A young company flies observation for coastguards and fire services. It needs an unmanned fixed-wing aircraft that takes off from a short paved strip, stays over one area through a working day and sends pictures back. Its first aircraft must be with crews next season. What those crews learn will change the following ones.

A crew brings the aircraft in a van and rigs it outdoors. It works in sun, rain and dust. Its camera must look ahead, to both sides and straight down. Customers also bring their own sensors, which bolt to a fixed hole grid. Command must not depend on line of sight alone. If control or the engine is lost, the aircraft must come down slowly, even when the main electrical supply is dead.

The maker is a light-aircraft workshop with metalworking, woodworking, bonding, plastics, painting and electronics. Its suppliers also offer laminating, casting, moulding, extrusion, forging, gear cutting and heat treatment.

| Need | Target or limit |
|---|---|
| Volume | 12 a year |
| Take-off mass | 75 kg at most |
| Payload | 12 kg, of which 3 kg is camera and video equipment |
| Endurance with full payload | 12 h |
| Cruise | about 100 km/h |
| Span; length | 6.0 m; 4.5 m at most |
| Longest piece in the van | 3.2 m |
| Flight load at full mass | 3.8 g, and 1.5 times that before failure |
| Landing at full mass | 3 g |
| Stop from 22 m/s, engine off | within 250 m |
| Electrical supply after generator failure | 30 min |
| Sensor mounting | M4 threads, 190 mm across by 60 mm along; 28 V |

# The design

**What 75 kg has to contain**

A full tank of 20 litres weighs 20 × 0.73 = 14.6 kg. With 9 kg of customer payload it leaves 51.4 kg for everything else, camera included. Full weight is 736 N. The cases that size the structure are 3.8 g in flight, a 3 g landing and a 320 N load on the tail.

**A clear view forward**

A propeller in the nose would turn in front of the camera. I put the engine behind the fuselage and the camera ball under the nose. A single tail boom would run into the propeller, so two booms pass it, 670 mm either side of the middle. The 700 mm propeller clears their inner faces by 305 mm. The nose wheel stands behind the camera and blocks part of its rearward view. I accept that.

**Wing area and span**

A wing of 5.2 m by 0.42 m has 2.18 m². At 22 m/s it needs a lift coefficient of 736/(0.61 × 22² × 2.18) = 1.14, which needs the flaps; the margin over the stall has to be measured in flight. Using the full 6 m would cut drag but raise the root moment by about 18%, and the root is already the wing's hardest-worked place.

A one-piece wing will not go in the van. Each panel slides onto a 45 × 3.5 mm tube of 7075-T6 and a 20 × 2.5 mm tube 128 mm behind it. Four screws lock each panel.

Ignoring the wing's own weight, the root moment is about 413 N·m per g. At 3.8 g that is 1,570 N·m on a section modulus of 3,900 mm³ at the tapped hole, or 400 MPa. At 5.7 g, with a panel's estimated 6 kg and the boom's weight helping, it is about 500 MPa. That is close to yield, so this joint is the first thing to load-test.

At the boom, with the wing's own weight helping, the main spar sees about 220 N·m per g. The channel and its bonded doublers have an inertia of about 203,000 mm⁴, so 3.8 g gives 836,000 × 35/203,000 = 144 MPa in 6061-T6.

**Sheet metal or laminate**

Laminated shells would be lighter. Each needs a mould, though, and the first crews' experience will change shapes. A flat pattern can be recut at once, and 12 sets a year suit laser cutting. I choose 5052 skins, 0.3 to 0.6 mm thick, over laser-cut plywood ribs. Aluminium ribs take the main bolted joints and the control surfaces' hinge wires.

Thin skins buckle early, so stringers divide most of the wing's top skin between the spars into strips about 30 mm wide. Skins bend in one direction only. The doubly curved nose and cowl are vacuum-formed halves: polycarbonate in front, PPSU round the engine for heat and fuel. The tank is rotationally moulded HDPE with tunnels for both wing tubes. Small fairings are printed.

The price is mass. I estimate 57.6 kg empty before cables, paint and glue, plus 1.8 kg of trim plates when no customer payload rides in front. To fill the tank under a full payload, the airframe must lose the weight of the missing 8.5 litres, 8.5 × 0.73 = 6.2 kg, and that of cables, paint and glue besides. Laminated shells alone can't save that, as the wing and fuselage skins they would replace weigh only about 7 kg. Lighter frames, trays and equipment have to be worked out as well.

**Booms and tail**

Each boom is a 30 × 70 mm box with a 1 mm wall. Half the tail load acts 1.84 m behind its rear wing bolt: 160 × 1.84 = 294 N·m. That gives about 120 MPa at the bolt holes. Stiffness is the weaker side. The tail moves 160 × 1,836³/(3 × 69,000 × 107,000) = 45 mm, which must go into the trim and flutter tests. Sleeves round the bolts keep the thin boxes from being crushed.

**Moving the surfaces**

Every flap, aileron, elevator and rudder has its own sealed servo, rated 2.0 N·m and 6.1 N·m at peak. A parallelogram link passes that on at 1:1. Hinge coefficients below are my assumptions.

| Surface | Needed | Speed |
|---|---|---|
| Flap, 35° | 296 Pa × 1.244 × 0.1² × 0.5 = 1.8 N·m | 22 m/s |
| Aileron | 480 Pa × 0.606 × 0.1² × 0.35 = 1.0 N·m | 28 m/s |
| Elevator | 480 Pa × 0.635 × 0.072² × 0.4 = 0.6 N·m | 28 m/s |
| Rudder | 480 Pa × 0.408 × 0.091² × 0.4 = 0.6 N·m | 28 m/s |

The flap has little in hand on an assumed coefficient, so full flap is for landing speed only, and its torque must be measured before release. Surfaces turn on 2.5 mm stainless wires in aluminium brackets. All but the one at each fin's root are screwed to a rib as well as bonded.

**Landing and steering**

Separate sprung legs would need pivots and dampers. One bent 7075 bow, 7.94 mm thick, does both sides. With 3 g on the main wheels alone, each leg carries 1,104 N at 370 mm from the bolts. On the net section that is 408,000/912 = 450 MPa. The margin is small and needs a drop test.

Two 5 N·m brakes on 190 mm tyres give 105 N. Alone they stop 75 kg from 22 m/s in 75 × 22²/(2 × 105) = 173 m, if they hold their rated torque. Each takes up about 9 kJ, and 250 m asks for 3.5 N·m from each throughout; a brake that fades below that must be replaced by a larger one.

The nose wheel trails its steering axis by 93 mm. At a grip of 0.7 and 141 N of wheel load it resists with 9.2 N·m. A 52 mm arm on the strut, driven by a 32 mm servo arm, raises the peak to 9.9 N·m. That falls short under braking: 105 N, with the centre of gravity over 0.5 m up, adds at least 105 × 0.5/1.24 = 42 N of wheel load and asks for 11.9 N·m or more. A stronger steering servo must go in before release. Bronze bushes carry the strut, and a channel behind them spreads the leg's moment to belly and deck.

**Engine and cooling**

A bought 140 cm³ opposed twin gives 8 kW at 7,000 rpm, or 10.9 N·m, straight to the propeller. Its crankshaft bearings take the thrust. It stands on four rubber mounts. Cheek scoops feed the cowl, and a baffle with a silicone lip forces that air through shrouds round the cylinders.

**Coming down without power**

Gliding needs control, so it cannot be the last resort. A bought 75 kg parachute lies over the wing. Its lid is hooked at the rear and latched in front, so the airstream lifts it away. The latch pin stands at dead centre and holds without torque. Under 120 N it needs 0.3 × 120 × 0.029 = 1.0 N·m to swing clear, half the servo's rating. A soaked pack may not open, and a gasket under the lid would jam its rear hook. The canopy therefore lies in a waterproof deployment bag, and release and opening must be tested after a soaking. A separate 7.4 V battery backs the release and its controller. Four steel ropes take the pull into the longerons.

**Supply and wiring**

Aircraft loads come to about 250 W, against a 500 W generator. A 25.2 V, 17 Ah battery holds 428 Wh. Even with 140 W for a customer's sensor, that is 428/390 = 1.1 h. Each side's servos have their own converter. Looms follow the fuselage walls. Tail leads part at a plug under each wing. Fuel hoses stay behind a closed frame.

**Building and reaching things**

The lower fuselage is bonded first, then the landing gear goes on. Tank, trays and looms are fitted and tested while the top is open. The engine, parachute, upper shell, nose and cowl follow. Covers on the deck reach most of the electronics without lifting the shell. In the field the wings slide on, then the booms plug in and bolt up from below.

**Check against the brief**

| Target | Verdict |
|---|---|
| 12 a year | Not shown: mostly laser-cut sheet and plywood; tank, nose, cowl, booms and extruded main spar need tooling, and the hours for each aircraft have to be worked out |
| First aircraft next season | Open: tooling, changes and tests need a schedule |
| 75 kg | Met by limiting fuel |
| 12 kg payload | Met, but with 11.5 litres of fuel at most, and less once cables, paint and glue are weighed |
| 12 h with it | Missed: 7 h at most, if 20 litres last 12 h |
| 100 km/h | To be tested |
| Span, length | Met: 5.23 m over the lights, 4.06 m with probe |
| Longest piece | Met: 2.82 m, the fuselage |
| 3.8 g, and 1.5 times that | To be tested; wing joint critical |
| 3 g landing | To be tested; bow critical |
| Stop in 250 m | To be tested with hot brakes: 173 m at rated torque |
| 30 min supply | Met by calculation: 1.1 h from a full battery |
| Sensor grid, 28 V | Met: two rails with M4 nuts, 190 mm across by 60 mm along, and a 28 V socket |
| Camera view | Met ahead, to the sides and down, as the ball pans all round and tilts from 10° up to 90° down; partly blocked behind |
| Rain and dust | To be tested: the parachute's lid lets rain in, so its waterproof bag must keep the canopy dry and still open; deck covers have gaskets and servos are sealed |
| Sun | Not shown: the closed front bay holds 58 W of radios and video units; its heat must be worked out, and vents added if it runs too hot |
| Command beyond line of sight | To be tested; a satellite link is fitted |
| Slow descent | To be tested, also on the reserve battery alone |
| Short paved strip | Take-off run to be tested |

The model that follows still has the heavy airframe and the weaker steering servo. No aircraft is released to fly before that servo is replaced, the flap's torque is measured and the canopy has opened in the wet test; the weight, and proof that 20 litres last 12 h, hold up release for the 12 h flight with full payload.

design.py (build123d, millimetres) builds the pieces and their assembly, and ends with product, the parts list, where each made piece names the folder of its shop programs. Its other words: bodies: what moves as one, the first standing still; joins: how the copies of a body hold; joints: a tree, each at 0 in the pose drawn; stops: copies that meet at the end of a range; loops: pins that close a linkage; rolls: how it runs on the floor; cables: drawn only; order: each copy with the way it comes from, and how far; show: about six seconds of the product at work; along: threaded on before the wire is fixed; yearly: how many are made in a year; spec: the ratings, loads, sizes and flows of such a product; drives: what moves each axis; tools: tool points with their payload; balances: it walks, flies, swims or balances. Part 1 of 5:

FILE: design.py
"""A twin-boom pusher aircraft for observation, on fixed tricycle gear."""

from collections import defaultdict
from contextlib import contextmanager
from functools import cache
from math import acos, asin, atan, atan2, copysign, cos, degrees, hypot, pi, radians, sin, sqrt, tan

from build123d import *


# Fuselage pieces share the aircraft's datum: X to the right, Y up from the runway, Z aft from the nose tip (the station).
# Wing and tail pieces have X aft along the chord, Y across the thickness and Z along the hinge.

# Plywood is sanded free of char on its bond faces, which stay unvarnished, and is bonded to aluminium with elastic polyurethane
BOND = 0.1  # glue line on curved faces
CLEAR = {3: 3.4, 4: 4.5, 5: 5.5, 6: 6.6, 10: 10.5, 12: 12.2, 16: 16.5}
PITCH = {3: 0.5, 4: 0.7, 5: 0.8, 6: 1.0, 10: 1.5, 12: 1.75, 16: 1.5}
THIN, DUCT, LIGHT, SLIM, TRAY, SHEET, PLATE, THICK, HEAVY, STOUT = 0.61, 0.76, 0.91, 1.21, 1.52, 1.9, 3.04, 4.76, 6.35, 9.53  # stock gauges
CLINCH_HOLE = 5.4  # for an M4 self-clinching nut
RIB, PLY, THICK_PLY, PILOT = 4, 6, 12, 2.2  # plywood, and the hole for a tapping screw in it

# Fuselage
HALF, BELLY, DECK, SEAM = 165, 515, 875, 780
DECK_R, BELLY_R, SHELL_HOLE = 30, 35, 4.8  # the long rows of M4 screws take coarse clearance holes
NOSE_END, COWL_START = 485, 2240
INSIDE, FLOOR, ROOF = HALF - THIN, BELLY + THIN, DECK - THIN
NOSE_WEB, FIREWALL = 508, 2212  # the faces that the longerons end at
NOSE_FLANGE, NOSE_SILL, COWL_FLANGE = 462, 488, 2268
BAY_FRAME, WING_FRAME, GEAR_FRAME, AFT_FRAME = 1051, 1365, 1820, 1966  # front faces
NOTCH = 558  # roof of the belly notch, and underside of the lower longerons
ANGLE, ANGLE_WALL = 22, 2  # lower longeron
LEDGE = NOTCH + ANGLE_WALL
LONGERON_LOW, LONGERON_HIGH, LOBE_HIGH = 749, 806, 843
ROOT_LOW, ROOT_HIGH = 616, 746
LOOM_X, LOOM_TOP = 138, 612  # cable ways through the frames
CLUSTERS = (1415, 1923)
BRIDLE_SCREWS = [(k * ds, z) for ds, z in ((14, 836), (26, 813), (15, 791), (32, 791)) for k in (-1, 1)]
UPPER_SCREWS = [*((539 + 164 * k, 797) for k in range(5)), (1670, 797), (2186, 797),
                *((s + ds, 797) for s in CLUSTERS for ds in (-58, 58)), (CLUSTERS[0] - 58, 836), (CLUSTERS[1] + 58, 836)]
WAIST_SCREWS = [(s, 759) for s in (1264, 1317, 1540, 1602, 1664)]
CLUSTER_SCREWS = [(s + ds, z) for s in CLUSTERS for ds, z in BRIDLE_SCREWS]
ROOT_SCREWS = [(1513, 739), (1513, 722), (1702, 724), (1702, 706), (1896, 655), (1896, 637)]
LOWER_SCREWS = [(s, 571) for s in (555, 872, 1190, 2003, 2155)]
NOSE_FRAME_SCREWS = [(496, z) for z in (819, 692, 578)]
FIREWALL_SCREWS = [(2226, z) for z in (819, 692, 575)]
NOSE_SCREWS, COWL_SCREWS = [(473, z) for z in (819, 692, 578)], [(2257, z) for z in (838, 583)]
NOSE_TOP_SCREW, COWL_TOP_SCREW = (78, 473), (78, 2257)
DECK_SCREWS = [(k * 111, s) for s in (496, 2226) for k in (-1, 1)]

# Top covers: first and last station, and their screws
COVER_HALF, COVER_GAP, LEDGE_HALF, LEDGE_LAP = 122, 0.8, 134, 19
GASKET, GASKET_FITTED = 1, 0.7  # foam under each cover
COVER_Z = ROOF + GASKET_FITTED
COVERS = {"Front cover": (544, 1050, [*((k * 111, 554 + 162 * n) for n in range(4) for k in (-1, 1)), (0, 1040)]),
          "Avionics cover": (1058, 1235, [(k * 111, s) for s in (1068, 1225) for k in (-1, 0, 1)]),
          "Rear cover": (2019, 2204, [(k * 111, s) for s in (2029, 2194) for k in (-1, 0, 1)])}
LEDGES = {"Front ledge": (NOSE_WEB + 2, 1247, ("Front cover", "Avionics cover")), "Rear ledge": (2007, FIREWALL - 1, ("Rear cover",))}
LID_FROM, LID_TO, LID_LAP, LID_HEEL, LID_WRAP = 1403, 1947, 10, 2, 65
LID_FRAME, LID_BAR, LID_HALF, LID_BARS = 9, 14, 120, (1474, 1619, 1764, 1909)  # plywood ladder under the lid
CATCH_SCREWS = [(k * 13, 1450) for k in (-1, 1)]
CHUTE_HALF, BOX_HALF, BOX_WALL, CHUTE_FLOOR, CHUTE_RIM, BOX_TAB, BOX_SCREW_Z = 130, 127, 0.46, 755, 825, (80, 28), 772
BRIDLE_WAY, BRIDLE_WAYS = 25, [(k * 139, s) for k in (-1, 1) for s in (CLUSTERS[0] + 7, CLUSTERS[1] - 3)]
PACK_FROM, PACK_TO, PACK_HALF, PACK_HIGH = 1457, 1900, 120, 111
# The lid is latched at its front edge, so that the airstream takes it. A servo's arm stands at dead centre under its hook, and so holds it without torque.
# Spring, suction and pilot chute lift the hook with 120 N at most: at a friction of 0.3 the servo needs 1.0 of its rated 2.0 N m to swing clear
LATCH_Z, LATCH_S, LATCH_TURN, LATCH_PIN, LATCH_PIN_LONG, HOOK_TIP, HOOK_DEEP, CATCH_FLANGE = 858, 1427, 40, 6, 8, 6, 11, 29
SPRING_D, SPRING_WIRE, SPRING_COILS, SPRING_FREE, SPRING_FITTED, SPRING_S = 16, 1.2, 6, 52, 28, 1445  # lifts that edge by 24 with 22 N
SPRING_Z, SEAT_SCREW_Z, SEAT_WIDE, SEAT_NECK = DECK - SHEET - SPRING_FITTED, 795, 84, 24
TONGUE, TONGUE_NIB, TONGUE_STEP, TONGUE_GROOVE = (60, 38, 6), 4, THIN + 0.2, (7, 3)  # the groove lets the lid swing up about its heel
STOP_BUTTON, GROUND_SOCKET = (-76, 526), (4, 526)
TOP_ANTENNAS = {"Whip antenna": 708, "GNSS antenna": 828, "Satellite antenna": 950}
BELLY_ANTENNAS = {"Long rod antenna": 825, "Short rod antenna": 1000, "Blade antenna": 1182}
STATIC_PORT = (1103, 655)
FILLER = (2065, 700)  # on the right side
SCOOP_X, SCOOP_S, VENT = -90, 2190, (14, 2020)
DRAIN, DRAINS = 12, [(k * 122, s) for s in (1390, 1805, 1990) for k in (-1, 1)]  # let leaks and the scoop's air out of tank bay and rear bay

# Nose cone and cowl, inside: station, half width, bottom, top, bottom radius, top radius; the cowl also has its cheek's reach
NOSE_WALL, COWL_WALL, SEAM_GAP, NOSE_SEAM = 1.4, 1.4, 0.3, 0.18
NOSE_ROWS = [(0, 6.5, 728.5, 741.5, 5.5, 5.5), (20, 27, 699, 750, 22, 20), (60, 59, 671, 767, 46, 38), (150, 107, 640, 805, 70, 54),
             (260, 141, 606, 842, 72, 52), (345, 156, 570, 861, 60, 42), (415, 163, 529, 872, 43, 33),
             (NOSE_FLANGE - 8, INSIDE, FLOOR, ROOF, BELLY_R - THIN, DECK_R - THIN), (NOSE_END - SEAM_GAP, INSIDE, FLOOR, ROOF, BELLY_R - THIN, DECK_R - THIN)]
COWL_ROWS = [(COWL_START + SEAM_GAP, INSIDE, FLOOR, ROOF, BELLY_R - THIN, DECK_R - THIN, 231), (COWL_FLANGE + 14, INSIDE, FLOOR, ROOF, BELLY_R - THIN, DECK_R - THIN, 229),
             (2400, 157, 520, 873, 34, 30, 215), (2465, 147, 529, 869, 32, 30, 200), (2495, 141, 572, 865, 26, 28, 191),
             (2525, 134, 625, 859, 18, 24, 180), (2570, 121, 638, 850, 14, 16, 163)]
TURRET_HOLE, STRUT_SLOT, OUTLET_SLOT = 136, 24, 40
DRAFT, SEAT_HALF = 1.3, 85  # top and bottom fall away from the middle seam, and lie on the flanges this far out
CHEEK_LOW, CHEEK_HIGH, CHEEK_R, CHEEK_FILLET = 666, 820, 24, 7
TIE, TIE_SCREWS = (44, 16), 12  # plates that screw the halves together across their seam
NOSE_TIES, COWL_TIES = [(400, 1), (100, -1), (370, -1)], [(2305, 1), (2420, 1), (2550, 1), (2390, -1), (2550, -1)]  # station; top or bottom

# Wing
SPAN, WING_LE, WING_UNDER = 5200, 1450, 634
WING_SKIN, TAIL_SKIN, LIGHT_SKIN = 0.38, 0.38, 0.3  # the last on fins and control surfaces
HINGE, TRAILING_STRIP = 320, 400
WING_ROOT, TIP_CAP = HALF + 1.5, 3
WING_TIP = SPAN / 2 - TIP_CAP
WING_ARCS = [(550, 22), (270, 16), (63, 30), (16, 98), (62, 24), (295, 10)]  # radius and turn, from the top round the nose
# With its doublers the spar alone takes the moment at the boom, 220 N m a g, with 145 MPa at 3.8 g and 220 at 5.7 g
SPAR_AT, SPAR_FLANGE, SPAR_CAP, SPAR_WALL, SPAR_SLOPE = 100, 24, 1.6, 1.2, 1.6
DOUBLER_WIDE, DOUBLER_END, DOUBLER_RUN = 22, 5, (330, 560, 900, 1400)  # full width between the middle two
SPAR_H, SPAR_SCREWS, SPAR_THREAD, SPAR_HOLE = 35, 25, 10, 38
STRINGER, STRINGER_T = 10, 3
TOP_STRINGERS, LOW_STRINGERS = (3.2, 6.5, 9.8, 13.1), (178, 232)  # degrees aft of the crest, and along the chord
HINGE_SCREWS = 17  # degrees aft of the crest
WEB, WEB_AHEAD, WEB_BEND = 0.38, 21, 1.2  # rear spars are folded channels, which stand so far ahead of the hinges
VENT_SLOT, WING_VENTS = (7, 7, 3), (360, 600, 840, 1050, 1260, 1470, 1680, 1880, 2060, 2350)  # across the rear spar's bends, so that the shut bays breathe and drain
WEB_FLANGE, WIDE_FLANGE, BRACKET_TANG = 10, 18, 30  # the hinges' screws pass through the wide one
JOINER_D, JOINER_WALL, JOINER_REACH, JOINER_H, SLEEVE_D, SLEEVE_WALL = 45, 3.5, 690, 35.5, 47, 0.8
REAR_TUBE, REAR_TUBE_D, REAR_TUBE_WALL, REAR_TUBE_REACH = (255, 27), 20, 2.5, 275
WING_LOOM, LOOM_WAY, RIB_HOLE, RIB_EYE, RIB_THREAD = (200, 34), 26, 34, (169, 35), 18
TUBE_LEAD_IN, STOP_REACH, STOP_SCREW, STOP_WIDE, STOP_HIGH, STOP_SCREWS, SMALL_WASHER = 1, 20, 13, 36, 24, (10, 17), 0.8  # the angles that locate and clock both tubes
ROOT_RIBS, TIP_RIB = (185, 255), WING_TIP - THICK_PLY / 2
NOSE_RIBS, BAY_RIBS, YOKE_END = (185, 460, 738, 1152, 1572, 1986, 2290), (460, 945, 1779), 160
BOOM_RIB_WINDOW = (160, 181, 29, 57)
TIP_SCREWS, TIP_LIGHT = [(78, 36), (170, 16), (280, 16)], (45, 33)
FLAP_DROOP = {"left": 35, "right": 8}

# Booms and tail
BOOM_X, BOOM_W, BOOM_H, BOOM_R, BOOM_WALL = 670, 30, 70, 8, 1
BOOM_FROM, BOOM_TO, BOOM_END = 1545, 3760, 3860
SADDLE = 12.7
BOOM_TOP = WING_UNDER - SADDLE
BOOM_BOLTS, BOOM_LOOM = (170, 280), 225  # along the wing's chord
BOOM_SLEEVE, SLEEVE_RIM, SLEEVE_FLANGE, LOOM_HOLE, BOOM_PLUG, PLUG_FLANGE = 10, 14, 2, 12, (-11, 28), (40, 17)
TAIL_LE, TAIL_Z, TAIL_HINGE, TAIL_TAPER = 3500, 710, 195, 3
TAIL_ARCS, FIN_ARCS = [(170, 18), (40, 20), (6, 110)], [(120, 15), (35, 20), (6, 110)]  # from the flank to the nose
TAIL_HALF = BOOM_X - BOOM_W / 2
TAIL_SPAR, TAIL_SPAR_D, TAIL_SPAR_WALL, TAIL_BOLTS, TAIL_LOOM, TAIL_WAY = 50, 20, 1, (80, 132), 106, 14
CENTRE_BLOCK = 24
# Stringers part the tailplane's flanks into panels that buckle at 33 MPa, against 25 under 320 N of tail load, and the fins' at 8, against 7 above the tailplane
TAIL_STRINGER, SERVO_RELIEF, TAIL_STRINGERS, TAIL_BAY_RIB, FIN_STRINGERS = 6, 1, (90, 126), 225, (-80, -136, -192, -248)
RUDDER_HINGE, FIN_ROOT, FIN_HIGH, FIN_SWEEP, FIN_CAP = 3770, 360, 420, 27, 20
FIN_BOLTS, FIN_CAP_SCREWS, FIN_BLOCK = (-290, -70), (-95, -45), 18  # ahead of the rudder's hinge
FIN_LOOM, FIN_WAY, FIN_PORT = TAIL_LE + TAIL_LOOM - RUDDER_HINGE, 18, 10
FIN_BLOCK_Z, FIN_SLEEVE, FIN_SLEEVE_BORE = TAIL_Z - BOOM_TOP, 8, 5.2
FIN_WINDOWS, CAP_WALL = ((-270, -204), (-124, -60)), 2.4

# Control surfaces: nose radius, half wedge angle, length, middle along the hinge, and the hinge slots' distance from it
SURFACES = {"Flap": (17.5, 10, 1244, 1362, 210), "Aileron": (17.5, 10, 606, 2291, 150), "Elevator": (10.6, 8.5, 635, 330, 200),
            "Rudder": (15, 9.5, 408, 214, 214 - FIN_BLOCK_Z - (FIN_BLOCK + PLATE) / 2)}
WIRE, WIRE_POINT, HINGE_BORE, END_PLAY, COVE = 2.5, 0.8, 2.6, 0.3, 10

# Servos of the 20 x 40 size with holes at 48 x 10; arm, horn and link make a parallelogram
SERVO_AXIS, SERVO_OFFSET, SERVO_FLANGE, SERVO_DEPTH = 12, 10, 15.5, 43
SERVO_HOLES = [(k * 24, n * 5) for k in (-1, 1) for n in (-1, 1)]
FOOT_HOLES = [(k * 24, z) for k in (-1, 1) for z in (27, 40)]  # in the bracket's foot, beside the servo
ARM, ARM_T, LINK, BALL_W, LINK_ROD = 32, 4, 90, 7, 66
HORN_Z = (PLATE - ARM_T) / 2
HATCH, HATCH_AT, HATCH_SCREWS, STRIP_WIDE = (60, 55), (SERVO_OFFSET, 20.5), (72, 38), 11

# Landing gear; the wheels run on 6001 bearings
NOSE_TYRE, MAIN_TYRE, TYRE_W = 175, 190, 50
TREAD, TYRE_WALL, TUBE_WALL, BEAD_GRIP = 4, 3, 1, 0.4  # 2.5 bar in the tube press the wire beads against the rim's flanges
STRETCH = 0.025  # rubber is squeezed by this share in its seat
RIM_D, RIM_FLANGE, RIM_WALL, HUB_W, HUB_D, HUB_WEB, RIM_WEB, HUB_PLAY = 100, 108, 2.5, 44, 34, 3, 2, 0.05
RIM_BOLT_CIRCLE, VALVE_R, VALVE_Z, VALVE_D, VALVE_SLOT, VALVE_DEEP = 78, 38, 9, 7, 9.525, 14
BRAKE_D, BRAKE_BORE, BRAKE_CIRCLE, ARMATURE, BRAKE_GAP, BRAKE_WAY = 63, 35, 48, 4, 0.2, (122, 1952)
BEARING_BORE, BEARING_D, BEARING_W, WHEEL_SPACER = 12, 28, 8, 9
BEARING_SEAT, HUB_BORE, LEAD_IN = BEARING_D - 0.01, 24, 0.5
TRACK, MAIN_AXLE = 900, 1800
BOW_T, BOW_R, BOW_FLAT, BOW_S, BOW_WIDE, BOW_NARROW, BOW_KNEE = 7.94, 95, 95, 1890, 100, 48, 122
BOW_BOLTS, GEAR_PLATE_SCREWS = (80, 30), (152, 50)
STRUT_S, STRUT_D, STRUT_WALL = 468, 18, 3
FORK, FORK_RAKE, FORK_T, FORK_GAP, FORK_EAR, PIVOT_D = 148, 51, PLATE, 19, (28, 35), 8
PIVOT_Z = NOSE_TYRE / 2 + FORK * sin(radians(FORK_RAKE))
FORK_WIDE = HUB_W + 2 * WHEEL_SPACER
LUG_EYE, LUG_BORE = (35, 94), 5.1  # aft of and above the fork's pivot
BLOCK_LOW, BLOCK_HIGH, BLOCK_LUG, BLOCK_W, BLOCK_SCREWS = 545, 655, 14, 44, (13, 28)
BUSH_D, BUSH_FLANGE, STEER_HUB, STEER_PIN = 22, 2, 20, 4
ARM_BORE, STEER_ARM = 17.5, 52  # the long arm gears the servo up to 9.9 N m, against the 9 that the tyre's grip can ask
JOURNAL = ARM_BORE - 0.03  # ground
STEER_Z = BLOCK_HIGH - BLOCK_LUG - BUSH_FLANGE - 0.2 - STEER_HUB  # underside of the steering arm
BLOCK_REACH = NOSE_WEB - SHEET - STRUT_S
BLOCK_HOLES = [(x, (BLOCK_LOW + BLOCK_HIGH) / 2 + z) for x in (-BLOCK_SCREWS[0], BLOCK_SCREWS[0]) for z in (-BLOCK_SCREWS[1], BLOCK_SCREWS[1])]
POST_DEEP, POST_WALL, POST_LOW, POST_HIGH = 25, 2, 523, 859  # the channel that leads the nose leg's moment to belly and deck
POST_FOOT, POST_HEAD = ([(k * BLOCK_SCREWS[0], z) for k in (-1, 1)] for z in (POST_LOW + 8, POST_HIGH - 8))

# Engine and propeller
THRUST_Z, ENGINE_FACE, PROP_S, PROP_D, PROP_PITCH, PROP_HUB, PROP_TURNED = 725, 2325, 2600, 700, 356, 26, -27
ENGINE_BOLTS, PILLARS, PILLAR_D, ISOLATOR = 36, (110, 105), 14, 20  # four M6 bolts
PILLAR = ENGINE_FACE - HEAVY - FIREWALL - SHEET - ISOLATOR
PROP_BOLT_CIRCLE, PROP_PILOT = 29, 10  # six M5 bolts round a pilot
CYLINDER_S, EXHAUST_X, EXHAUST_Y, EXHAUST_BOLTS = 78, 105, -52, 21
OUTLET_X, OUTLET_S = 55, 2452
CARB_S, THROTTLE_Y = -57, 40
# The baffle shuts the cowl behind the cheeks' mouths, so that their air leaves through the shrouds round the cylinders' fins
BAFFLE_GAP, SHROUD_X, SHROUD_HALF, SHROUD_END, SHROUD_FLANGE, SHROUD_R = 4, (56, 166), 49, 100, 16, 11
BARREL_WAY, SEAL_T, SEAL_LAP, SEAL_PRESS, SEAL_WASHER = 65, 1.5, 12, 0.4, 0.5  # a silicone lip bridges the gap to the cowl
SHROUD_SCREWS = [(x, k * (SHROUD_HALF + 9)) for x in (100, 145) for k in (-1, 1)]
BAFFLE_WAYS = {"left plug": (-182, 0), "right plug": (182, 0), "generator": (-15, -85), "sensors": (15, -85)}

# Turret, probe and equipment
TURRET_S, TURRET_Z, TURRET_D, TURRET_TOP, TURRET_SCREWS, DAMPER = 210, 577, 130, 113, 28, 15
SHELF_Z, SHELF_FROM, SHELF_HALF, STAY_S, STAY_WIDE = TURRET_Z + TURRET_TOP + DAMPER, 110, 52, 272, 42
SHELF_SCREWS, STAY_SCREWS = [(k * 30, SHELF_Z + 11) for k in (-1, 1)], [(k * BLOCK_SCREWS[0], STAY_S) for k in (-1, 1)]
PROBE, PROBE_Z = 200, 735
TANK_HALF, TANK_TOP, TANK_R, TANK_WALL, TANK_PAD, PAD_WIDE = 135, 730, 25, 2.5, 5, 60
LINER, LINER_FITTED, LINER_WIDE = 4, 3, 40  # foam between the tank and its cradles and straps
TANK_FROM, TANK_TO, HOSE_Z, SILL = WING_FRAME + PLY + TANK_PAD, GEAR_FRAME - TANK_PAD, TANK_TOP + 8, 590
TANK_STRAPS, TANK_NECK, TANK_BUNG, TRAY_SCREW_X = (1470, 1770), 1645, 24, 150
TRAYS = {"Front tray": (546, 1045), "Avionics tray": (1064, 1268)}
PAYLOAD, PAYLOAD_S = 12, 870  # kg, of which the turret and its video units are 3; the front bay's rails are rated for all of it
RAIL_X, RAIL_Z, RAIL_HIGH, RAIL_FLANGE, RAIL_TAB, RAIL_LONG = 112, 736, 38, 26, 26, BAY_FRAME - NOSE_WEB
RAIL_S, RAIL_NUT_X, RAIL_PITCH, RAIL_SCREWS = NOSE_WEB + RAIL_LONG / 2, 95, 60, [(17, -12), (17, -28)]  # a payload bolts to M4 nuts on a 190 x 60 grid
RAIL_NUTS, RAIL_SOCKET = [RAIL_PITCH * (n - 3.5) for n in range(8)], -22
RAIL_HOLES = [(k * (RAIL_X + x), RAIL_Z + y) for k in (-1, 1) for x, y in RAIL_SCREWS]
TRIM, TRIM_PLATES, TRIM_S, TRIM_NOTCH = (96, 58, STOUT), 5, 145, (24, 34)  # on the turret shelf, while no payload lies on the rails
TRIM_BOLTS = [(k * 32, TRIM_S) for k in (-1, 1)]
BOX_SIZES = {"battery": (170, 120, 80), "radio": (90, 110, 28), "converter": (70, 90, 24)}  # width, length, height
BOXES = {"Battery": ("battery", "Front tray", 0, 620), "Command radio": ("radio", "Front tray", -85, 790), "Video radio": ("radio", "Front tray", 85, 790),
         "Transponder": ("radio", "Front tray", -85, 955), "Video processor": ("radio", "Front tray", 85, 955),
         "Left servo converter": ("converter", "Front tray", 0, 785), "Right servo converter": ("converter", "Front tray", 0, 935)}
RESERVE, RESERVE_S, RESERVE_SCREWS, RESERVE_SOCKET = (80, 42, 22), 1238, (46, 13), 15  # the reserve battery for autopilot and parachute, at the rear of the avionics tray
COAX_WAY = 860  # through the front tray, between the converters
BOARD, BOARD_T, BOARD_SCREWS, BOARD_SPACER = (120, 130), 1.6, (110, 120), 8
BOARDS = {"Carrier board": (-66, 1146), "Distribution board": (66, 1146)}  # both under the avionics cover
AUTOPILOT_AT, AUTOPILOT_SCREWS, AUTOPILOT_HIGH = (0, 23), 36, 24
PLUGS = {"Carrier board": {"left supply": (-40, -54), "left wing": (-15, -54), "right wing": (15, -54), "right supply": (40, -54), "throttle": (-52, -32), "steering": (52, -32),
                           "supply": (52, -10), "lid release": (-52, -16), "reserve": (-52, -1), "command radio": (-52, 16), "transponder": (-52, 31), "hold": (-52, 44),
                           "payload": (-40, 57), "GNSS": (-24, 57), "satellite": (-8, 57), "video": (8, 57), "gauge": (24, 57), "brakes": (40, 57), "fuel level": (52, 42), "engine": (52, 22)},
         "Distribution board": {"command radio": (-42, 56), "transponder": (-28, 56), "carrier": (-14, 56), "video processor": (0, 56), "video radio": (14, 56), "payload": (28, 56),
                                "stop": (43, 56), "hold": (-25, 30), "generator": (-38, -54), "battery": (-14, -54), "ground": (10, -54), "left converter": (52, 20), "right converter": (52, -4),
                                "ignition": (51, -26), "pump": (51, -42)}}
SOCKETS, SOCKET_Z, SOCKET_REACH = (-27, -9, 9, 27), 13, 8  # on the cased units
REGULATOR_AT, IGNITION_AT = (-85, 638), (55, 590)  # on the nose frame, for balance, and behind the firewall, away from the fuel
GROMMETS = {"generator": (-30, 615), "fuel": (5, 665), "ignition": (55, 645)}  # in the firewall
PUMP_AT, UNIT_SCREWS = (-70, 775), 18

X, Y, Z = Vector(1, 0, 0), Vector(0, 1, 0), Vector(0, 0, 1)


# ---------------------------------------------------------------- sketches and features that many pieces share


def polar(length, angle):
    return Vector(length * cos(radians(angle)), length * sin(radians(angle)))


def corners(a, b):
    return [(k * a, n * b) for k in (-1, 1) for n in (-1, 1)]


def trace(start, heading, steps, inset=0.0):
    """The edges of a run of (flat, radius, turn) steps, moved inset to its left."""
    at, edges = Vector(start), []
    for flat, radius, turn in steps:
        aside = polar(inset, heading + 90)
        if flat:
            edges.append(Edge.make_line(at + aside, at + aside + polar(flat, heading)))
            at += polar(flat, heading)
        if turn:
            reach = copysign(radius, turn)
            centre = at + polar(reach, heading + 90)
            edges.append(Edge.make_three_point_arc(*(centre + polar(reach - inset, heading - 90 + turn * f) for f in (0, 0.5, 1))))
            heading += turn
            at = centre + polar(reach, heading - 90)
    return edges


def folded(start, heading, steps, thickness):
    """The section of a folded sheet that lies left of the run."""
    a, b = trace(start, heading, steps), trace(start, heading, steps, thickness)
    return Face(Wire([*a, Edge.make_line(a[-1] @ 1, b[-1] @ 1), *b[::-1], Edge.make_line(b[0] @ 0, a[0] @ 0)]))


def enclosed(start, heading, steps, inset=0.0):
    """What such a run shuts in."""
    edges = trace(start, heading, steps, inset)
    return Face(Wire([*edges, Edge.make_line(edges[-1] @ 1, edges[0] @ 0)]))


def rounded(points, z=0.0):
    """An outline through (x, y, corner radius) points."""
    bends = []
    for before, (x, y, r), after in zip(points[-1:] + points[:-1], points, points[1:] + points[:1]):
        at = Vector(x, y, z)
        u, v = ((Vector(p[0], p[1], z) - at).normalized() for p in (before, after))
        half = acos(u.dot(v)) / 2
        bends.append((at + u * (r / tan(half)), at + (u + v).normalized() * (r / sin(half) - r), at + v * (r / tan(half))))
    edges = []
    for bend, then, point in zip(bends, bends[1:] + bends[:1], points):
        edges += [Edge.make_three_point_arc(*bend)] if point[2] else []
        edges.append(Edge.make_line(bend[2], then[0]))
    return Wire(edges)


def window(x0, x1, y0, y1, r=0.0):
    return Face(rounded([(x0, y0, r), (x1, y0, r), (x1, y1, r), (x0, y1, r)]))


def hull(circles):
    """The outline round (x, y, radius) circles that are given anticlockwise."""
    ways = [degrees(atan2(b[1] - a[1], b[0] - a[0]) - acos((a[2] - b[2]) / hypot(b[0] - a[0], b[1] - a[1]))) for a, b in zip(circles, circles[1:] + circles[:1])]
    edges = []
    for (x, y, r), (u, v, q), first, last in zip(circles, circles[1:] + circles[:1], ways[-1:] + ways[:-1], ways):
        edges.append(Edge.make_three_point_arc(*(Vector(x, y) + polar(r, first + (last - first) % 360 * f) for f in (0, 0.5, 1))))
        edges.append(Edge.make_line(Vector(x, y) + polar(r, last), Vector(u, v) + polar(q, last)))
    return Face(Wire(edges))


def turned(*points):
    """A profile of (radius, z) points, to revolve about Z."""
    return Face(Wire.make_polygon([(r, 0, z) for r, z in points]))


def prism(section, start, end, plane=Plane.XY, mode=Mode.ADD):
    """Extrudes a section that is drawn on the plane from start to end along its normal."""
    extrude(plane.offset(start) * section, amount=end - start, dir=plane.z_dir, mode=mode)


def holes(d, centres, way=Z, length=40):
    """Round holes along way, each as long to either side of its centre."""
    with Locations(*(Plane(Vector(c), z_dir=way) for c in centres)):
        Cylinder(d / 2, length, mode=Mode.SUBTRACT)


def tapped(size, mouths, way, depth):
    """Blind threads, with the tap drill's run-out below them."""
    with Locations(*(Plane(Vector(m), z_dir=way) for m in mouths)):
        for d, deep in ((size, depth), (size - PITCH[size], depth + 3 * PITCH[size])):
            Cylinder(d / 2, deep, align=(Align.CENTER, Align.CENTER, Align.MIN), mode=Mode.SUBTRACT)


def side_holes(d, places, sides=(-1, 1)):
    holes(d, [(k * HALF, z, s) for s, z in places for k in sides], X, 24)


def deck_holes(d, places, height=DECK):
    holes(d, [(x, height, s) for x, s in places], Y, 12)


PLAN = Plane(origin=(0, 0, 0), x_dir=X, z_dir=-Y)  # sketches in (X, Z); its normal points down Y
SIDE = Plane(origin=(0, 0, 0), x_dir=Z, z_dir=-X)  # sketches in (Z, Y); its normal points down X


def faired(rows, count):
    """Rows on curves that pass through the given ones without overshoot, at steps that shorten toward both ends."""
    steps = [hypot(b[0] - a[0], max(abs(v - u) for u, v in zip(a[1:4], b[1:4]))) for a, b in zip(rows, rows[1:])]
    rates = [[(v - u) / h for u, v in zip(a, b)] for a, b, h in zip(rows, rows[1:], steps)]
    slopes = [rates[0], *([2 * p * q / (p + q) if p * q > 0 else 0 for p, q in zip(a, b)] for a, b in zip(rates, rates[1:])), rates[-1]]
    out = []
    for i in range(count):
        s, k = sum(steps) * (i / (count - 1) - 0.11 * sin(2 * pi * i / (count - 1))), 0
        while k < len(steps) - 1 and s > steps[k]:
            s, k = s - steps[k], k + 1
        t, h = s / steps[k], steps[k]
        out.append([(1 + 2 * t) * (1 - t) ** 2 * a + t * (1 - t) ** 2 * h * p + t * t * (3 - 2 * t) * b + t * t * (t - 1) * h * q
                    for a, b, p, q in zip(rows[k], rows[k + 1], slopes[k], slopes[k + 1])])
    return out


def half_body(rows, wall, past):
    """The right half of the nose or the cowl, wall outside its rows, reaching past the middle plane."""
    rows, sections = faired(rows, 30), []
    for k, (s, half, low, high, r_low, r_high, *cheek) in enumerate(rows):
        a, b = rows[max(k - 1, 0)], rows[min(k + 1, len(rows) - 1)]
        steep = [hypot(1, (b[i] - a[i]) / (b[0] - a[0])) for i in (1, 2, 3)]
        side, under, over = (wall * slant for slant in steep)
        ridge, eave = ((x - half * SEAT_HALF / INSIDE) * tan(radians(DRAFT)) for x in (-past, half + side))
        bulge = [(half + side, CHEEK_LOW - wall, CHEEK_FILLET - wall), (cheek[0] + side, CHEEK_LOW + 4 - wall, CHEEK_R + wall),
                 (cheek[0] + side, CHEEK_HIGH - 4 + wall, CHEEK_R + wall), (half + side, CHEEK_HIGH + wall, CHEEK_FILLET - wall)] if cheek else []
        sections.append(rounded([(-past, low - under + ridge * steep[1], 0), (half + side, low - under + eave * steep[1], r_low + min(side, under)), *bulge,
                                 (half + side, high + over - eave * steep[2], r_high + min(side, over)), (-past, high + over - ridge * steep[2], 0)], s))
    return Solid.make_loft(sections)


@cache
def cowl_curve():
    return faired(COWL_ROWS, 400)


@cache
def nose_curve():
    return faired(NOSE_ROWS, 400)


def seam_seat(rows, station, up):
    """The plane in which a tie lies against the inside of both halves, at their top or bottom seam; its Z points outward."""
    k = min(range(len(rows)), key=lambda n: abs(rows[n][0] - station))
    (s, half, *_), level = rows[k], 3 if up > 0 else 2
    slope = (rows[k + 1][level] - rows[k - 1][level]) / (rows[k + 1][0] - rows[k - 1][0])
    out = Vector(0, up, -up * slope).normalized()
    return Plane(Vector(0, rows[k][level], s) + out * ((half * SEAT_HALF / INSIDE - TIE[0] / 2) * tan(radians(DRAFT)) - BOND), X, out)


def tie_screw(seat, wall, side):
    """Where a tie's screw bears on the outside of a half."""
    return seat.from_local_coords((side * TIE_SCREWS, 0, wall + BOND + (TIE[0] / 2 - TIE_SCREWS + 3.8) * tan(radians(DRAFT))))


def tie_holes(rows, ties, wall):
    for seat in (seam_seat(rows, *tie) for tie in ties):
        holes(CLEAR[4], [tie_screw(seat, wall, 1)], seat.z_dir, 8)


def other_hand(piece, about=Plane.XY):
    with BuildPart() as part:
        add(piece.mirror(about))
    return part.part


# ---------------------------------------------------------------- aerofoils


def wing_run(tail):
    """The wing's outline from the top round the nose to the flat underside; it runs tail past the hinge."""
    radius, wedge = SURFACES["Flap"][:2]
    heading, shoulder = 180 - 2 * wedge, Vector(HINGE, radius) + polar(radius, 90 - 2 * wedge)
    arcs = [(1 if k else 0, r, turn) for k, (r, turn) in enumerate(WING_ARCS)]
    rise = -(trace(shoulder, heading, arcs)[-1] @ 1).Y / sin(radians(heading))
    start, steps = shoulder - polar(tail, heading), [(rise + tail, *WING_ARCS[0]), *arcs[1:]]
    return start, heading, [*steps, (HINGE + tail - (trace(start, heading, steps)[-1] @ 1).X, 0, 0)]


def tail_run(arcs, taper, chord):
    """A symmetric section with its nose at the origin and flanks that end chord behind it."""
    nose = [(1 if k else 0, r, turn) for k, (r, turn) in enumerate(arcs + arcs[-2::-1])]
    edges = trace((0, 0), 180 - taper, nose)
    tip = edges[len(edges) // 2] @ 0.5
    flank = (chord + tip.X) / cos(radians(taper))
    return -tip - polar(flank, 180 - taper), 180 - taper, [(flank, *arcs[0]), *nose[1:], (flank, 0, 0)]


def wedge_run(radius, wedge, flank):
    """A control surface: a round nose on the hinge and two straight flanks."""
    return polar(radius, 90 - wedge) + polar(flank, -wedge), 180 - wedge, [(flank, radius, 180 + 2 * wedge), (flank, 0, 0)]


def flank_length(radius, wedge, inset):
    return (radius - inset) / tan(radians(wedge))


TOP_ARC = trace(*wing_run(0))[1]
JOINER = (TOP_ARC.arc_center.X, JOINER_H)  # under the wing's crest
LOCK_WAYS = [(Vector(c) - TOP_ARC.arc_center).normalized() for c in (JOINER, REAR_TUBE)]  # square to the skin
LOCK_HEADS = [TOP_ARC.arc_center + way * TOP_ARC.radius for way in LOCK_WAYS]
LOCK_TURNS = [degrees(atan2(way.Y, way.X)) - 90 for way in LOCK_WAYS]
STOP_X = INSIDE - PLATE - STOP_SCREW
WING_FLANK = flank_length(*SURFACES["Flap"][:2], WING_SKIN + BOND / 2)
WING_WEB, TAIL_WEB, FIN_WEB = (hinge - WEB_AHEAD - WEB for hinge in (HINGE, TAIL_HINGE, 0))  # front faces of the rear spars
TAIL_FLANK = tail_run(TAIL_ARCS, TAIL_TAPER, TAIL_HINGE)[0].Y  # half thickness at the hinge
FIN_FLANK = tail_run(FIN_ARCS, 0, FIN_ROOT)[0].Y


def under_skin(angle):
    """On the glue line under the wing's top skin, that far aft of the crest, with Y outward."""
    return Pos(TOP_ARC.arc_center) * Rot(0, 0, -angle) * Pos(0, TOP_ARC.radius - WING_SKIN - BOND)


def in_fuselage(point):
    """Station and height of a point of the wing's section."""
    return WING_LE + point[0], WING_UNDER + point[1]


TUBE_TOPS = [in_fuselage((x, y + d / 2)) for (x, y), d in ((JOINER, JOINER_D), (REAR_TUBE, REAR_TUBE_D))]


# ---------------------------------------------------------------- fuselage


def lower_shell(first, last):
    side = SEAM - BOND - BELLY - BELLY_R
    prism(folded((-HALF, SEAM - BOND), -90, [(side, BELLY_R, 90), (2 * (HALF - BELLY_R), BELLY_R, 90), (side, 0, 0)], THIN), first, last)
    side_holes(SHELL_HOLE, WAIST_SCREWS + ROOT_SCREWS + LOWER_SCREWS + NOSE_FRAME_SCREWS[1:] + FIREWALL_SCREWS[1:])
    side_holes(CLEAR[10], [STATIC_PORT], sides=(-1,))
    side_holes(CLEAR[10], [FILLER], sides=(1,))
    deck_holes(DRAIN, DRAINS, BELLY)


@cache
def make_lower_shell():
    with BuildPart() as shell:
        lower_shell(NOSE_END, AFT_FRAME)
        prism(window(GEAR_FRAME + PLY, AFT_FRAME + 9, BELLY - 9, NOTCH, 3), -HALF - 1, HALF + 1, SIDE, Mode.SUBTRACT)
        for centre, d in ((JOINER, JOINER_D + 1), (REAR_TUBE, REAR_TUBE_D + 1), (WING_LOOM, CLEAR[16])):
            side_holes(d, [in_fuselage(centre)])
        deck_holes(CLEAR[10], [(0, s) for s in BELLY_ANTENNAS.values()], BELLY)
    return shell.part


@cache
def make_rear_shell():  # parted from the lower shell at the belly notch
    with BuildPart() as shell:
        lower_shell(AFT_FRAME, COWL_START)
        deck_holes(22, [(SCOOP_X, SCOOP_S + 8)], BELLY)
        deck_holes(CLEAR[10], [VENT], BELLY)
    return shell.part


def rolled_upper_shell():
    side = DECK - DECK_R - SEAM
    with BuildPart() as shell:
        prism(folded((HALF, SEAM), 90, [(side, DECK_R, 90), (2 * (HALF - DECK_R), DECK_R, 90), (side, 0, 0)], THIN), NOSE_END, COWL_START)
        for first, last, _ in COVERS.values():
            prism(window(-COVER_HALF - COVER_GAP, COVER_HALF + COVER_GAP, first - COVER_GAP, last + COVER_GAP, 5), -DECK - 1, -ROOF + 1, PLAN, Mode.SUBTRACT)
        prism(window(-CHUTE_HALF, CHUTE_HALF, LID_FROM + LID_LAP, LID_TO - LID_HEEL, 8), -DECK - 1, -ROOF + 1, PLAN, Mode.SUBTRACT)
        side_holes(SHELL_HOLE, UPPER_SCREWS + CLUSTER_SCREWS + NOSE_FRAME_SCREWS[:1] + FIREWALL_SCREWS[:1])
        deck_holes(SHELL_HOLE, DECK_SCREWS)
        deck_holes(CLEAR[16], [STOP_BUTTON, GROUND_SOCKET])
    return shell.part


@cache
def make_upper_shell():
    with BuildPart() as shell:
        add(rolled_upper_shell())
        holes(BRIDLE_WAY, [(x, DECK, s) for x, s in BRIDLE_WAYS], Y, 24)  # the bridles rise clear of the shell
    return shell.part


@cache
def make_upper_longeron():
    lobes = [p for s in CLUSTERS[::-1] for p in ((s + 90, LONGERON_HIGH, 10), (s + 68, LOBE_HIGH, 6), (s - 68, LOBE_HIGH, 6), (s - 90, LONGERON_HIGH, 10))]
    with BuildPart() as longeron:
        with BuildSketch():
            add(Face(rounded([(NOSE_WEB, LONGERON_LOW, 0), (FIREWALL, LONGERON_LOW, 0), (FIREWALL, LONGERON_HIGH, 0), *lobes, (NOSE_WEB, LONGERON_HIGH, 0)])))
            with Locations(*((s + 82, SEAM - 4) for s, _ in UPPER_SCREWS[:4]), (2095, SEAM - 4)):
                SlotOverall(140, 34, mode=Mode.SUBTRACT)
            with Locations(*((s, SEAM - 11) for s in CLUSTERS)):
                SlotOverall(110, 20, mode=Mode.SUBTRACT)
            with Locations((1276, SEAM + 2), (1585, SEAM + 2), (1765, SEAM - 2)):
                SlotOverall(130, 26, mode=Mode.SUBTRACT)
        extrude(amount=SHEET / 2, both=True)
        holes(4, UPPER_SCREWS + WAIST_SCREWS)
        holes(CLEAR[4], CLUSTER_SCREWS)
    return longeron.part


def tray_screws(name):
    first, last = TRAYS[name]
    return [(k * TRAY_SCREW_X, s) for s in (first + 14, last - 14) for k in (-1, 1)]


@cache
def make_right_lower_longeron():
    with BuildPart() as longeron:
        with BuildSketch(Plane.XY.offset(NOSE_WEB)):
            add(window(INSIDE - ANGLE, INSIDE, NOTCH, LEDGE))
            add(window(INSIDE - ANGLE_WALL, INSIDE, NOTCH, NOTCH + ANGLE))
        extrude(amount=FIREWALL - NOSE_WEB)
        side_holes(4, LOWER_SCREWS, sides=(1,))
        deck_holes(4, [p for name in TRAYS for p in tray_screws(name) if p[0] > 0] + [(TRAY_SCREW_X, s) for s in TANK_STRAPS], NOTCH)
        deck_holes(CLEAR[5], [(x, BOW_S + ds) for x, ds in corners(*GEAR_PLATE_SCREWS) if x > 0], NOTCH)
    return longeron.part


@cache
def make_left_lower_longeron():
    return other_hand(make_right_lower_longeron(), Plane.YZ)


@cache
def make_root_plate():
    with BuildPart() as plate:
        with BuildSketch():
            add(window(WING_FRAME + PLY, AFT_FRAME, ROOT_LOW, ROOT_HIGH, 2))
            for first, last in ((1388, 1495), (1515, 1540), (1735, 1880), (1912, 1950)):
                add(window(first, last, ROOT_LOW + 12, ROOT_HIGH - (40 if first == 1515 else 12), 10), mode=Mode.SUBTRACT)
            add(window(1612, 1678, 692, ROOT_HIGH - 12, 10), mode=Mode.SUBTRACT)
        extrude(amount=PLATE / 2, both=True)
        for centre, d in ((JOINER, JOINER_D + 0.3), (REAR_TUBE, REAR_TUBE_D + 0.3), (WING_LOOM, CLEAR[16])):
            holes(d, [in_fuselage(centre)])
        holes(4, ROOT_SCREWS + [(s + k * STOP_SCREWS[0], z + STOP_SCREWS[1]) for s, z in TUBE_TOPS for k in (-1, 1)])
    return plate.part


@cache
def make_tube_stop():
    """Stands on a root plate and lies on a wing tube, which its screw holds against sliding and turning."""
    bend = 2 * PLATE
    with BuildPart() as stop:
        prism(folded((0, STOP_HIGH), -90, [(STOP_HIGH - bend, bend, 90), (STOP_REACH - bend, 0, 0)], PLATE), -STOP_WIDE / 2, STOP_WIDE / 2)
        holes(CLEAR[4], [(0, STOP_SCREWS[1], k * STOP_SCREWS[0]) for k in (-1, 1)], X, 10)
        holes(CLEAR[4], [(STOP_SCREW, 0, 0)], Y, 10)
    return stop.part


BRIDLE_RUN = ((0, LONGERON_HIGH - 24), 90, [(LOBE_HIGH - LONGERON_HIGH + 24, 4 + PLATE, 45), (22, 0, 0)])
BRIDLE_EYE = trace(*BRIDLE_RUN)[-1] @ 0.5


@cache
def make_bridle_plate():
    with BuildPart() as plate:
        prism(folded(*BRIDLE_RUN, PLATE), -39, 39)
        holes(4, [(0, z, ds) for ds, z in BRIDLE_SCREWS], X)
        holes(9, [BRIDLE_EYE], polar(1, 45), 10)
    return plate.part


def frame_outline(top):
    """A frame inside the shell, notched for the longerons and the looms."""
    half, r_low, r_high = INSIDE - BOND, BELLY_R - THIN - BOND, DECK_R - THIN - BOND
    with BuildSketch() as outline:
        add(Face(rounded([(-half, FLOOR + BOND, r_low), (half, FLOOR + BOND, r_low), (half, ROOF - BOND, r_high), (-half, ROOF - BOND, r_high)])))
        add(window(-HALF, HALF, top, DECK + 1), mode=Mode.SUBTRACT)
        for k in (-1, 1):
            add(window(k * LOOM_X, k * (HALF + 9), NOTCH - BOND, LOOM_TOP, 4), mode=Mode.SUBTRACT)
            add(window(k * (half - SHEET), k * (HALF + 9), LONGERON_LOW - BOND, LOBE_HIGH + 1), mode=Mode.SUBTRACT)
    return outline.sketch


@cache
def make_bay_frame():
    with BuildPart() as frame:
        with BuildSketch():
            add(frame_outline(ROOF - SLIM))
            add(window(-118, 118, 548, 842, 30), mode=Mode.SUBTRACT)
        extrude(amount=PLY)
        holes(CLEAR[4], RAIL_HOLES)
    return frame.part


def strip_holes(z):
    return [(k * HATCH_SCREWS[1] / 2, z) for k in (-1, 1)]


def unit_holes(x, z):
    return [(x + k * UNIT_SCREWS, z) for k in (-1, 1)]

def wing_frame(latched):
    with BuildPart() as frame:
        with BuildSketch():
            add(frame_outline(DECK))
            if not latched:
                add(window(-122, 122, 545, CHUTE_FLOOR - 8, 20), mode=Mode.SUBTRACT)
                add(window(-140, 140, 800, 854, 15), mode=Mode.SUBTRACT)
        extrude(amount=PLY)
        holes(CLEAR[3], strip_holes(BOX_SCREW_Z))
        if latched:
            holes(CLEAR[3], strip_holes(SEAT_SCREW_Z))
            holes(CLEAR[10], [(-SERVO_OFFSET, LATCH_Z - ARM)])
            holes(CLEAR[4], [(0, HOSE_Z)])
        else:
            holes(CLEAR[4], unit_holes(*PUMP_AT))
    return frame.part


@cache
def make_wing_frame():  # walls the tank off from the electrics; its cable ways are filled with sealant
    return wing_frame(True)


@cache
def make_aft_frame():
    return wing_frame(False)


@cache
def make_gear_frame():
    with BuildPart() as frame:
        with BuildSketch():
            add(frame_outline(CHUTE_FLOOR))
            add(window(-112, 112, SILL, HOSE_Z - 18, 20), mode=Mode.SUBTRACT)
            add(window(-22, 22, HOSE_Z - 6, HOSE_Z + 6, 5), mode=Mode.SUBTRACT)
            for k in (-1, 1):
                add(window(k * (INSIDE - PLATE - BOND), k * HALF, LOOM_TOP - 5, CHUTE_FLOOR), mode=Mode.SUBTRACT)
        extrude(amount=PLY)
    return frame.part


def foot_holes(axis):
    """Where the screws of a servo's bracket stand, in the fuselage's coordinates; the frame lies on the servo's axis."""
    return [Plane.XZ.to_local_coords(axis.point(SERVO_OFFSET + x, -SERVO_AXIS, z)) for x, z in FOOT_HOLES]


def flanged_web(face, reach, sill):
    """The web and the flanges of a folded frame, by the stations of its outer face, of its flanges' ends and of its bottom flange's end."""
    way, bend = copysign(1, reach - face), 2 * SHEET
    x, low, high = INSIDE - bend, FLOOR + bend, ROOF - bend
    r_low, r_high = BELLY_R - THIN - bend, DECK_R - THIN - bend
    prism(Face(rounded([(-x, low, r_low), (x, low, r_low), (x, high, r_high), (-x, high, r_high)])), *sorted((face, face + way * SHEET)))
    upright, level = (BELLY + BELLY_R + 5, DECK - DECK_R - 1), (BELLY_R + 1 - HALF, HALF - BELLY_R - 1)
    for out, edge, span, last in ((X, x, upright, reach), (-X, x, upright, reach), (Y, high, level, reach), (-Y, -low, level, sill)):
        plane = Plane(origin=(0, 0, face), x_dir=out, z_dir=out.cross(Z * way))
        sense = plane.z_dir.dot(Vector(1, 1, 0))
        prism(folded((edge, 0), 0, [(0, bend, 90), (abs(last - face) - bend, 0, 0)], SHEET), *sorted(sense * end for end in span), plane)
    for k in (-1, 1):  # top and bottom flange narrow where the nose or the cowl lies on them
        for z in (DECK, BELLY):
            prism(window(k * (SEAT_HALF + 1), k * (HALF - 20), (NOSE_END if way < 0 else COWL_START) - way, reach + way * 9, 3), -z - 4, -z + 4, PLAN, Mode.SUBTRACT)


NOSE_TOP_NUTS = DECK_SCREWS[:2] + [(k * NOSE_TOP_SCREW[0], NOSE_TOP_SCREW[1]) for k in (-1, 1)]
COWL_TOP_NUTS = DECK_SCREWS[2:] + [(k * COWL_TOP_SCREW[0], COWL_TOP_SCREW[1]) for k in (-1, 1)]


@cache
def make_nose_frame():
    with BuildPart() as frame:
        flanged_web(NOSE_WEB, NOSE_FLANGE, NOSE_SILL)
        for cut in (window(-130, 130, 740, 838, 20), window(-135, -45, 545, 590, 15), window(45, 135, 545, 590, 15)):
            prism(cut, NOSE_WEB - 5, NOSE_WEB + 1, mode=Mode.SUBTRACT)
        for d, spots in ((CLEAR[5], BLOCK_HOLES), (CLINCH_HOLE, POST_FOOT), (CLEAR[4], SHELF_SCREWS + POST_HEAD + RAIL_HOLES + unit_holes(*REGULATOR_AT))):
            holes(d, [(*p, NOSE_WEB) for p in spots])
        holes(CLEAR[3], foot_holes(STEERING_SERVO), Z, 10)
        side_holes(CLINCH_HOLE, NOSE_FRAME_SCREWS + NOSE_SCREWS)
        deck_holes(CLINCH_HOLE, NOSE_TOP_NUTS)
    return frame.part


@cache
def make_gear_post():
    with BuildPart() as post:
        prism(window(-BLOCK_W / 2, BLOCK_W / 2, 0, POST_DEEP), POST_LOW, POST_HIGH)
        prism(window(POST_WALL - BLOCK_W / 2, BLOCK_W / 2 - POST_WALL, POST_WALL, POST_DEEP), POST_LOW, POST_HIGH, mode=Mode.SUBTRACT)
        for size, spots in ((5, BLOCK_HOLES), (4, POST_FOOT + POST_HEAD)):
            holes(CLEAR[size], [(x, 0, z) for x, z in spots], Y, 10)
    return post.part


@cache
def make_firewall():
    with BuildPart() as wall:
        flanged_web(FIREWALL, COWL_FLANGE, COWL_FLANGE)
        prism(window(COWL_START - 1, COWL_FLANGE + 20, COWL_SCREWS[1][1] + 18, CHEEK_HIGH, 8), -HALF, HALF, SIDE, Mode.SUBTRACT)  # opens the cheeks to the engine
        holes(CLEAR[6], [(x, THRUST_Z + z, FIREWALL) for x, z in corners(*PILLARS)])
        holes(CLEAR[4], [(*p, FIREWALL) for p in unit_holes(*IGNITION_AT)])
        holes(22, [(x, z, FIREWALL) for x, z in GROMMETS.values()])
        side_holes(CLINCH_HOLE, FIREWALL_SCREWS + COWL_SCREWS)
        deck_holes(CLINCH_HOLE, COWL_TOP_NUTS)
        deck_holes(CLINCH_HOLE, COWL_TOP_NUTS[2:], BELLY)
        holes(CLEAR[3], foot_holes(THROTTLE_SERVO), Z, 10)
    return wall.part


def cover(name):
    first, last, screws = COVERS[name]
    with BuildPart() as plate:
        with BuildSketch():
            add(window(-COVER_HALF, COVER_HALF, first, last, 5))
        extrude(amount=LIGHT / 2, both=True)
        holes(CLEAR[4], screws)
        if name == "Front cover":
            holes(CLEAR[10], [(0, s) for s in TOP_ANTENNAS.values()])
    return plate.part


@cache
def make_front_cover():
    return cover("Front cover")


@cache
def make_avionics_cover():
    return cover("Avionics cover")


@cache
def make_rear_cover():
    return cover("Rear cover")


def gasket(name):
    first, last, screws = COVERS[name]
    with BuildPart() as seal:
        with BuildSketch():
            add(window(-COVER_HALF, COVER_HALF, first, last, 5))
            add(window(LEDGE_LAP - COVER_HALF, COVER_HALF - LEDGE_LAP, first + LEDGE_LAP, last - LEDGE_LAP, 12), mode=Mode.SUBTRACT)
        extrude(amount=GASKET / 2, both=True)
        holes(CLEAR[4], screws)
    return seal.part


@cache
def make_front_gasket():
    return gasket("Front cover")


@cache
def make_avionics_gasket():
    return gasket("Avionics cover")


@cache
def make_rear_gasket():
    return gasket("Rear cover")


def ledge(name):
    first, last, covers = LEDGES[name]
    with BuildPart() as plate:
        with BuildSketch():
            add(window(-LEDGE_HALF, LEDGE_HALF, first, last, 8))
            for a, b, _ in (COVERS[c] for c in covers):
                add(window(LEDGE_LAP - COVER_HALF, COVER_HALF - LEDGE_LAP, a + LEDGE_LAP, b - LEDGE_LAP, 12), mode=Mode.SUBTRACT)
        extrude(amount=SLIM / 2, both=True)
        holes(CLINCH_HOLE, [p for c in covers for p in COVERS[c][2]])
        if name == "Front ledge":
            holes(CLEAR[16], [STOP_BUTTON, GROUND_SOCKET])
    return plate.part


@cache
def make_front_ledge():
    return ledge("Front ledge")


@cache
def make_rear_ledge():
    return ledge("Rear ledge")


@cache
def make_parachute_lid():
    r, heading = DECK_R + THIN, 180 - LID_WRAP
    start = Vector(HALF - DECK_R, DECK - DECK_R) + polar(r, heading - 90) - polar(2, heading)
    with BuildPart() as lid:
        prism(folded(start, heading, [(2, r, LID_WRAP), (2 * (HALF - DECK_R), r, LID_WRAP), (2, 0, 0)], THIN), LID_FROM, LID_TO)
        deck_holes(CLEAR[3], CATCH_SCREWS)
    return lid.part


@cache
def make_lid_frame():  # keeps the lid flat and the pack down
    with BuildPart() as frame:
        with BuildSketch():
            add(window(-LID_HALF, LID_HALF, LATCH_S, LID_BARS[-1] + LID_BAR / 2, 4))
            add(window(LID_BAR - LID_HALF, LID_HALF - LID_BAR, LID_FROM, LID_BARS[0] - LID_BAR / 2, 8), mode=Mode.SUBTRACT)
            for first, last in zip(LID_BARS, LID_BARS[1:]):
                for k in (-1, 1):
                    add(window(k * LID_BAR / 2, k * (LID_HALF - LID_BAR), first + LID_BAR / 2, last - LID_BAR / 2, 8), mode=Mode.SUBTRACT)
        extrude(amount=LID_FRAME / 2, both=True)
    return frame.part


@cache
def make_lid_tongue():  # its nib hooks under the shell behind the lid's heel, and swings clear as the lid's front rises
    with BuildPart() as tongue:
        Box(*TONGUE, align=(Align.CENTER, Align.MIN, Align.MAX))
        Box(TONGUE[0], TONGUE_NIB, TONGUE_STEP, align=(Align.CENTER, Align.MIN, Align.MAX), mode=Mode.SUBTRACT)
        with Locations((0, TONGUE_NIB)):
            Box(TONGUE[0], *TONGUE_GROOVE, align=(Align.CENTER, Align.MIN, Align.MAX), mode=Mode.SUBTRACT)
    return tongue.part


@cache
def make_lid_catch():
    """Its hook is an arc about the servo's axis, so that the pin leaves it without drawing the lid down."""
    bend, drop = 2 * SHEET, DECK - LATCH_Z
    with BuildPart() as catch:
        prism(folded((0, -drop - HOOK_DEEP), 90, [(drop + HOOK_DEEP - bend, bend, 90), (CATCH_FLANGE - bend, 0, 0)], SHEET), -20, 20)
        with BuildSketch(Plane.YZ):
            add(window(-drop - 2 * HOOK_DEEP, LATCH_PIN / 2 + 1 - drop, -LATCH_PIN / 2 - 1, 30, 2))
            with BuildSketch(mode=Mode.SUBTRACT):
                with Locations((-drop - ARM, 0)):
                    Circle(ARM - LATCH_PIN / 2)
                add(window(-2 * ARM, 0, -ARM, HOOK_TIP), mode=Mode.INTERSECT)
        extrude(amount=2 * SHEET, both=True, mode=Mode.SUBTRACT)
        holes(3, [(LATCH_S - s, 0, x) for x, s in CATCH_SCREWS], Y, 10)
    return catch.part


@cache
def make_spring_seat():
    """The release servo stands on its shelf, and the lid spring on its shoulders, round its tongue."""
    first, foot, top, tongue = WING_FRAME + PLY + SHEET, SEAT_SCREW_Z - 9, SPRING_Z + SPRING_FITTED - 8, SPRING_D / 2 - SPRING_WIRE - 0.3
    floor = LATCH_Z - ARM - SERVO_AXIS - SHEET
    steps = [(floor - foot - SHEET, SHEET, -90), (SPRING_S + SHEET / 2 - first - 3 * SHEET, 2 * SHEET, 90), (top - floor - 2 * SHEET, 0, 0)]
    with BuildPart() as seat:
        prism(folded((first, foot), 90, steps, SHEET), -SEAT_WIDE / 2, SEAT_WIDE / 2, SIDE)
        for k in (-1, 1):
            prism(window(k * tongue, k * SEAT_WIDE, SPRING_Z, DECK), SPRING_S - 5, SPRING_S + 5, mode=Mode.SUBTRACT)
            prism(window(k * SEAT_NECK / 2, k * SEAT_WIDE, LATCH_S - 14, SPRING_S + 30, 10), -DECK, -foot, PLAN, Mode.SUBTRACT)
        holes(CLEAR[3], [(*p, first) for p in strip_holes(SEAT_SCREW_Z)], Z, 10)
        holes(CLEAR[3], foot_holes(RELEASE_SERVO), Y, 10)
    return seat.part


@cache
def make_lid_spring():
    with BuildPart() as spring:
        with BuildSketch():
            Circle(SPRING_D / 2)
            Circle(SPRING_D / 2 - SPRING_WIRE, mode=Mode.SUBTRACT)
        extrude(amount=SPRING_FITTED)
    return spring.part


@cache
def make_parachute_box():
    """Its walls guide the pack up to the deck, inside the opening's edges; they are low where the bridles cross them."""
    bend, top, first, (wide, high) = 3, ROOF - 1, WING_FRAME + PLY, BOX_TAB
    wall = top - CHUTE_FLOOR - bend
    with BuildPart() as box:
        prism(folded((-BOX_HALF, top), -90, [(wall, bend, 90), (2 * (BOX_HALF - bend), bend, 90), (wall, 0, 0)], BOX_WALL), first + 2 * bend, AFT_FRAME - 2 * bend)
        for ends in ((WING_FRAME - 20, PACK_FROM - 5), (PACK_TO + 5, AFT_FRAME + 20)):
            prism(window(*ends, CHUTE_RIM, DECK + 20, 12), -HALF, HALF, SIDE, Mode.SUBTRACT)
        prism(folded((first, CHUTE_FLOOR + high), -90, [(high - bend, bend, 90), (AFT_FRAME - first - 2 * bend, bend, 90), (high - bend, 0, 0)], BOX_WALL), -wide / 2, wide / 2, SIDE)
        holes(CLEAR[3], [(*p, s) for p in strip_holes(BOX_SCREW_Z) for s in (first, AFT_FRAME)], Z, 4)
        deck_holes(60, [(0, TANK_NECK)], CHUTE_FLOOR)  # the tank's bung comes out through it
    return box.part


@cache
def make_right_nose_half():
    with BuildPart() as half:
        add(half_body(NOSE_ROWS, NOSE_WALL, 3))
        add(half_body(NOSE_ROWS, 0, 6), mode=Mode.SUBTRACT)
        split(bisect_by=Plane.YZ.offset(NOSE_SEAM / 2), keep=Keep.TOP)
        holes(TURRET_HOLE, [(0, TURRET_Z + 30, TURRET_S)], Y, 150)
        prism(window(-STRUT_SLOT / 2, STRUT_SLOT / 2, STRUT_S - STRUT_SLOT / 2, NOSE_END + 20, STRUT_SLOT / 3), -BELLY - 20, -BELLY + 10, PLAN, Mode.SUBTRACT)
        side_holes(CLEAR[4], NOSE_SCREWS, sides=(1,))
        deck_holes(CLEAR[4], [NOSE_TOP_SCREW])
        tie_holes(nose_curve(), NOSE_TIES, NOSE_WALL)
    return half.part


@cache
def make_left_nose_half():
    return other_hand(make_right_nose_half(), Plane.YZ)


@cache
def make_right_cowl_half():
    with BuildPart() as half:
        add(half_body(COWL_ROWS, COWL_WALL, 3))
        add(half_body(COWL_ROWS, 0, 6), mode=Mode.SUBTRACT)
        split(bisect_by=Plane.YZ.offset(SEAM_GAP / 2), keep=Keep.TOP)
        prism(window(-20, OUTLET_X + OUTLET_SLOT / 2, OUTLET_S - OUTLET_SLOT / 2, OUTLET_S + OUTLET_SLOT / 2, OUTLET_SLOT / 2 - 1), -BELLY - 50, -BELLY + 10, PLAN, Mode.SUBTRACT)
        side_holes(CLEAR[4], COWL_SCREWS, sides=(1,))
        for height in (DECK, BELLY):
            deck_holes(CLEAR[4], [COWL_TOP_SCREW], height)
        tie_holes(cowl_curve(), COWL_TIES, COWL_WALL)
    return half.part


@cache
def make_left_cowl_half():
    return other_hand(make_right_cowl_half(), Plane.YZ)
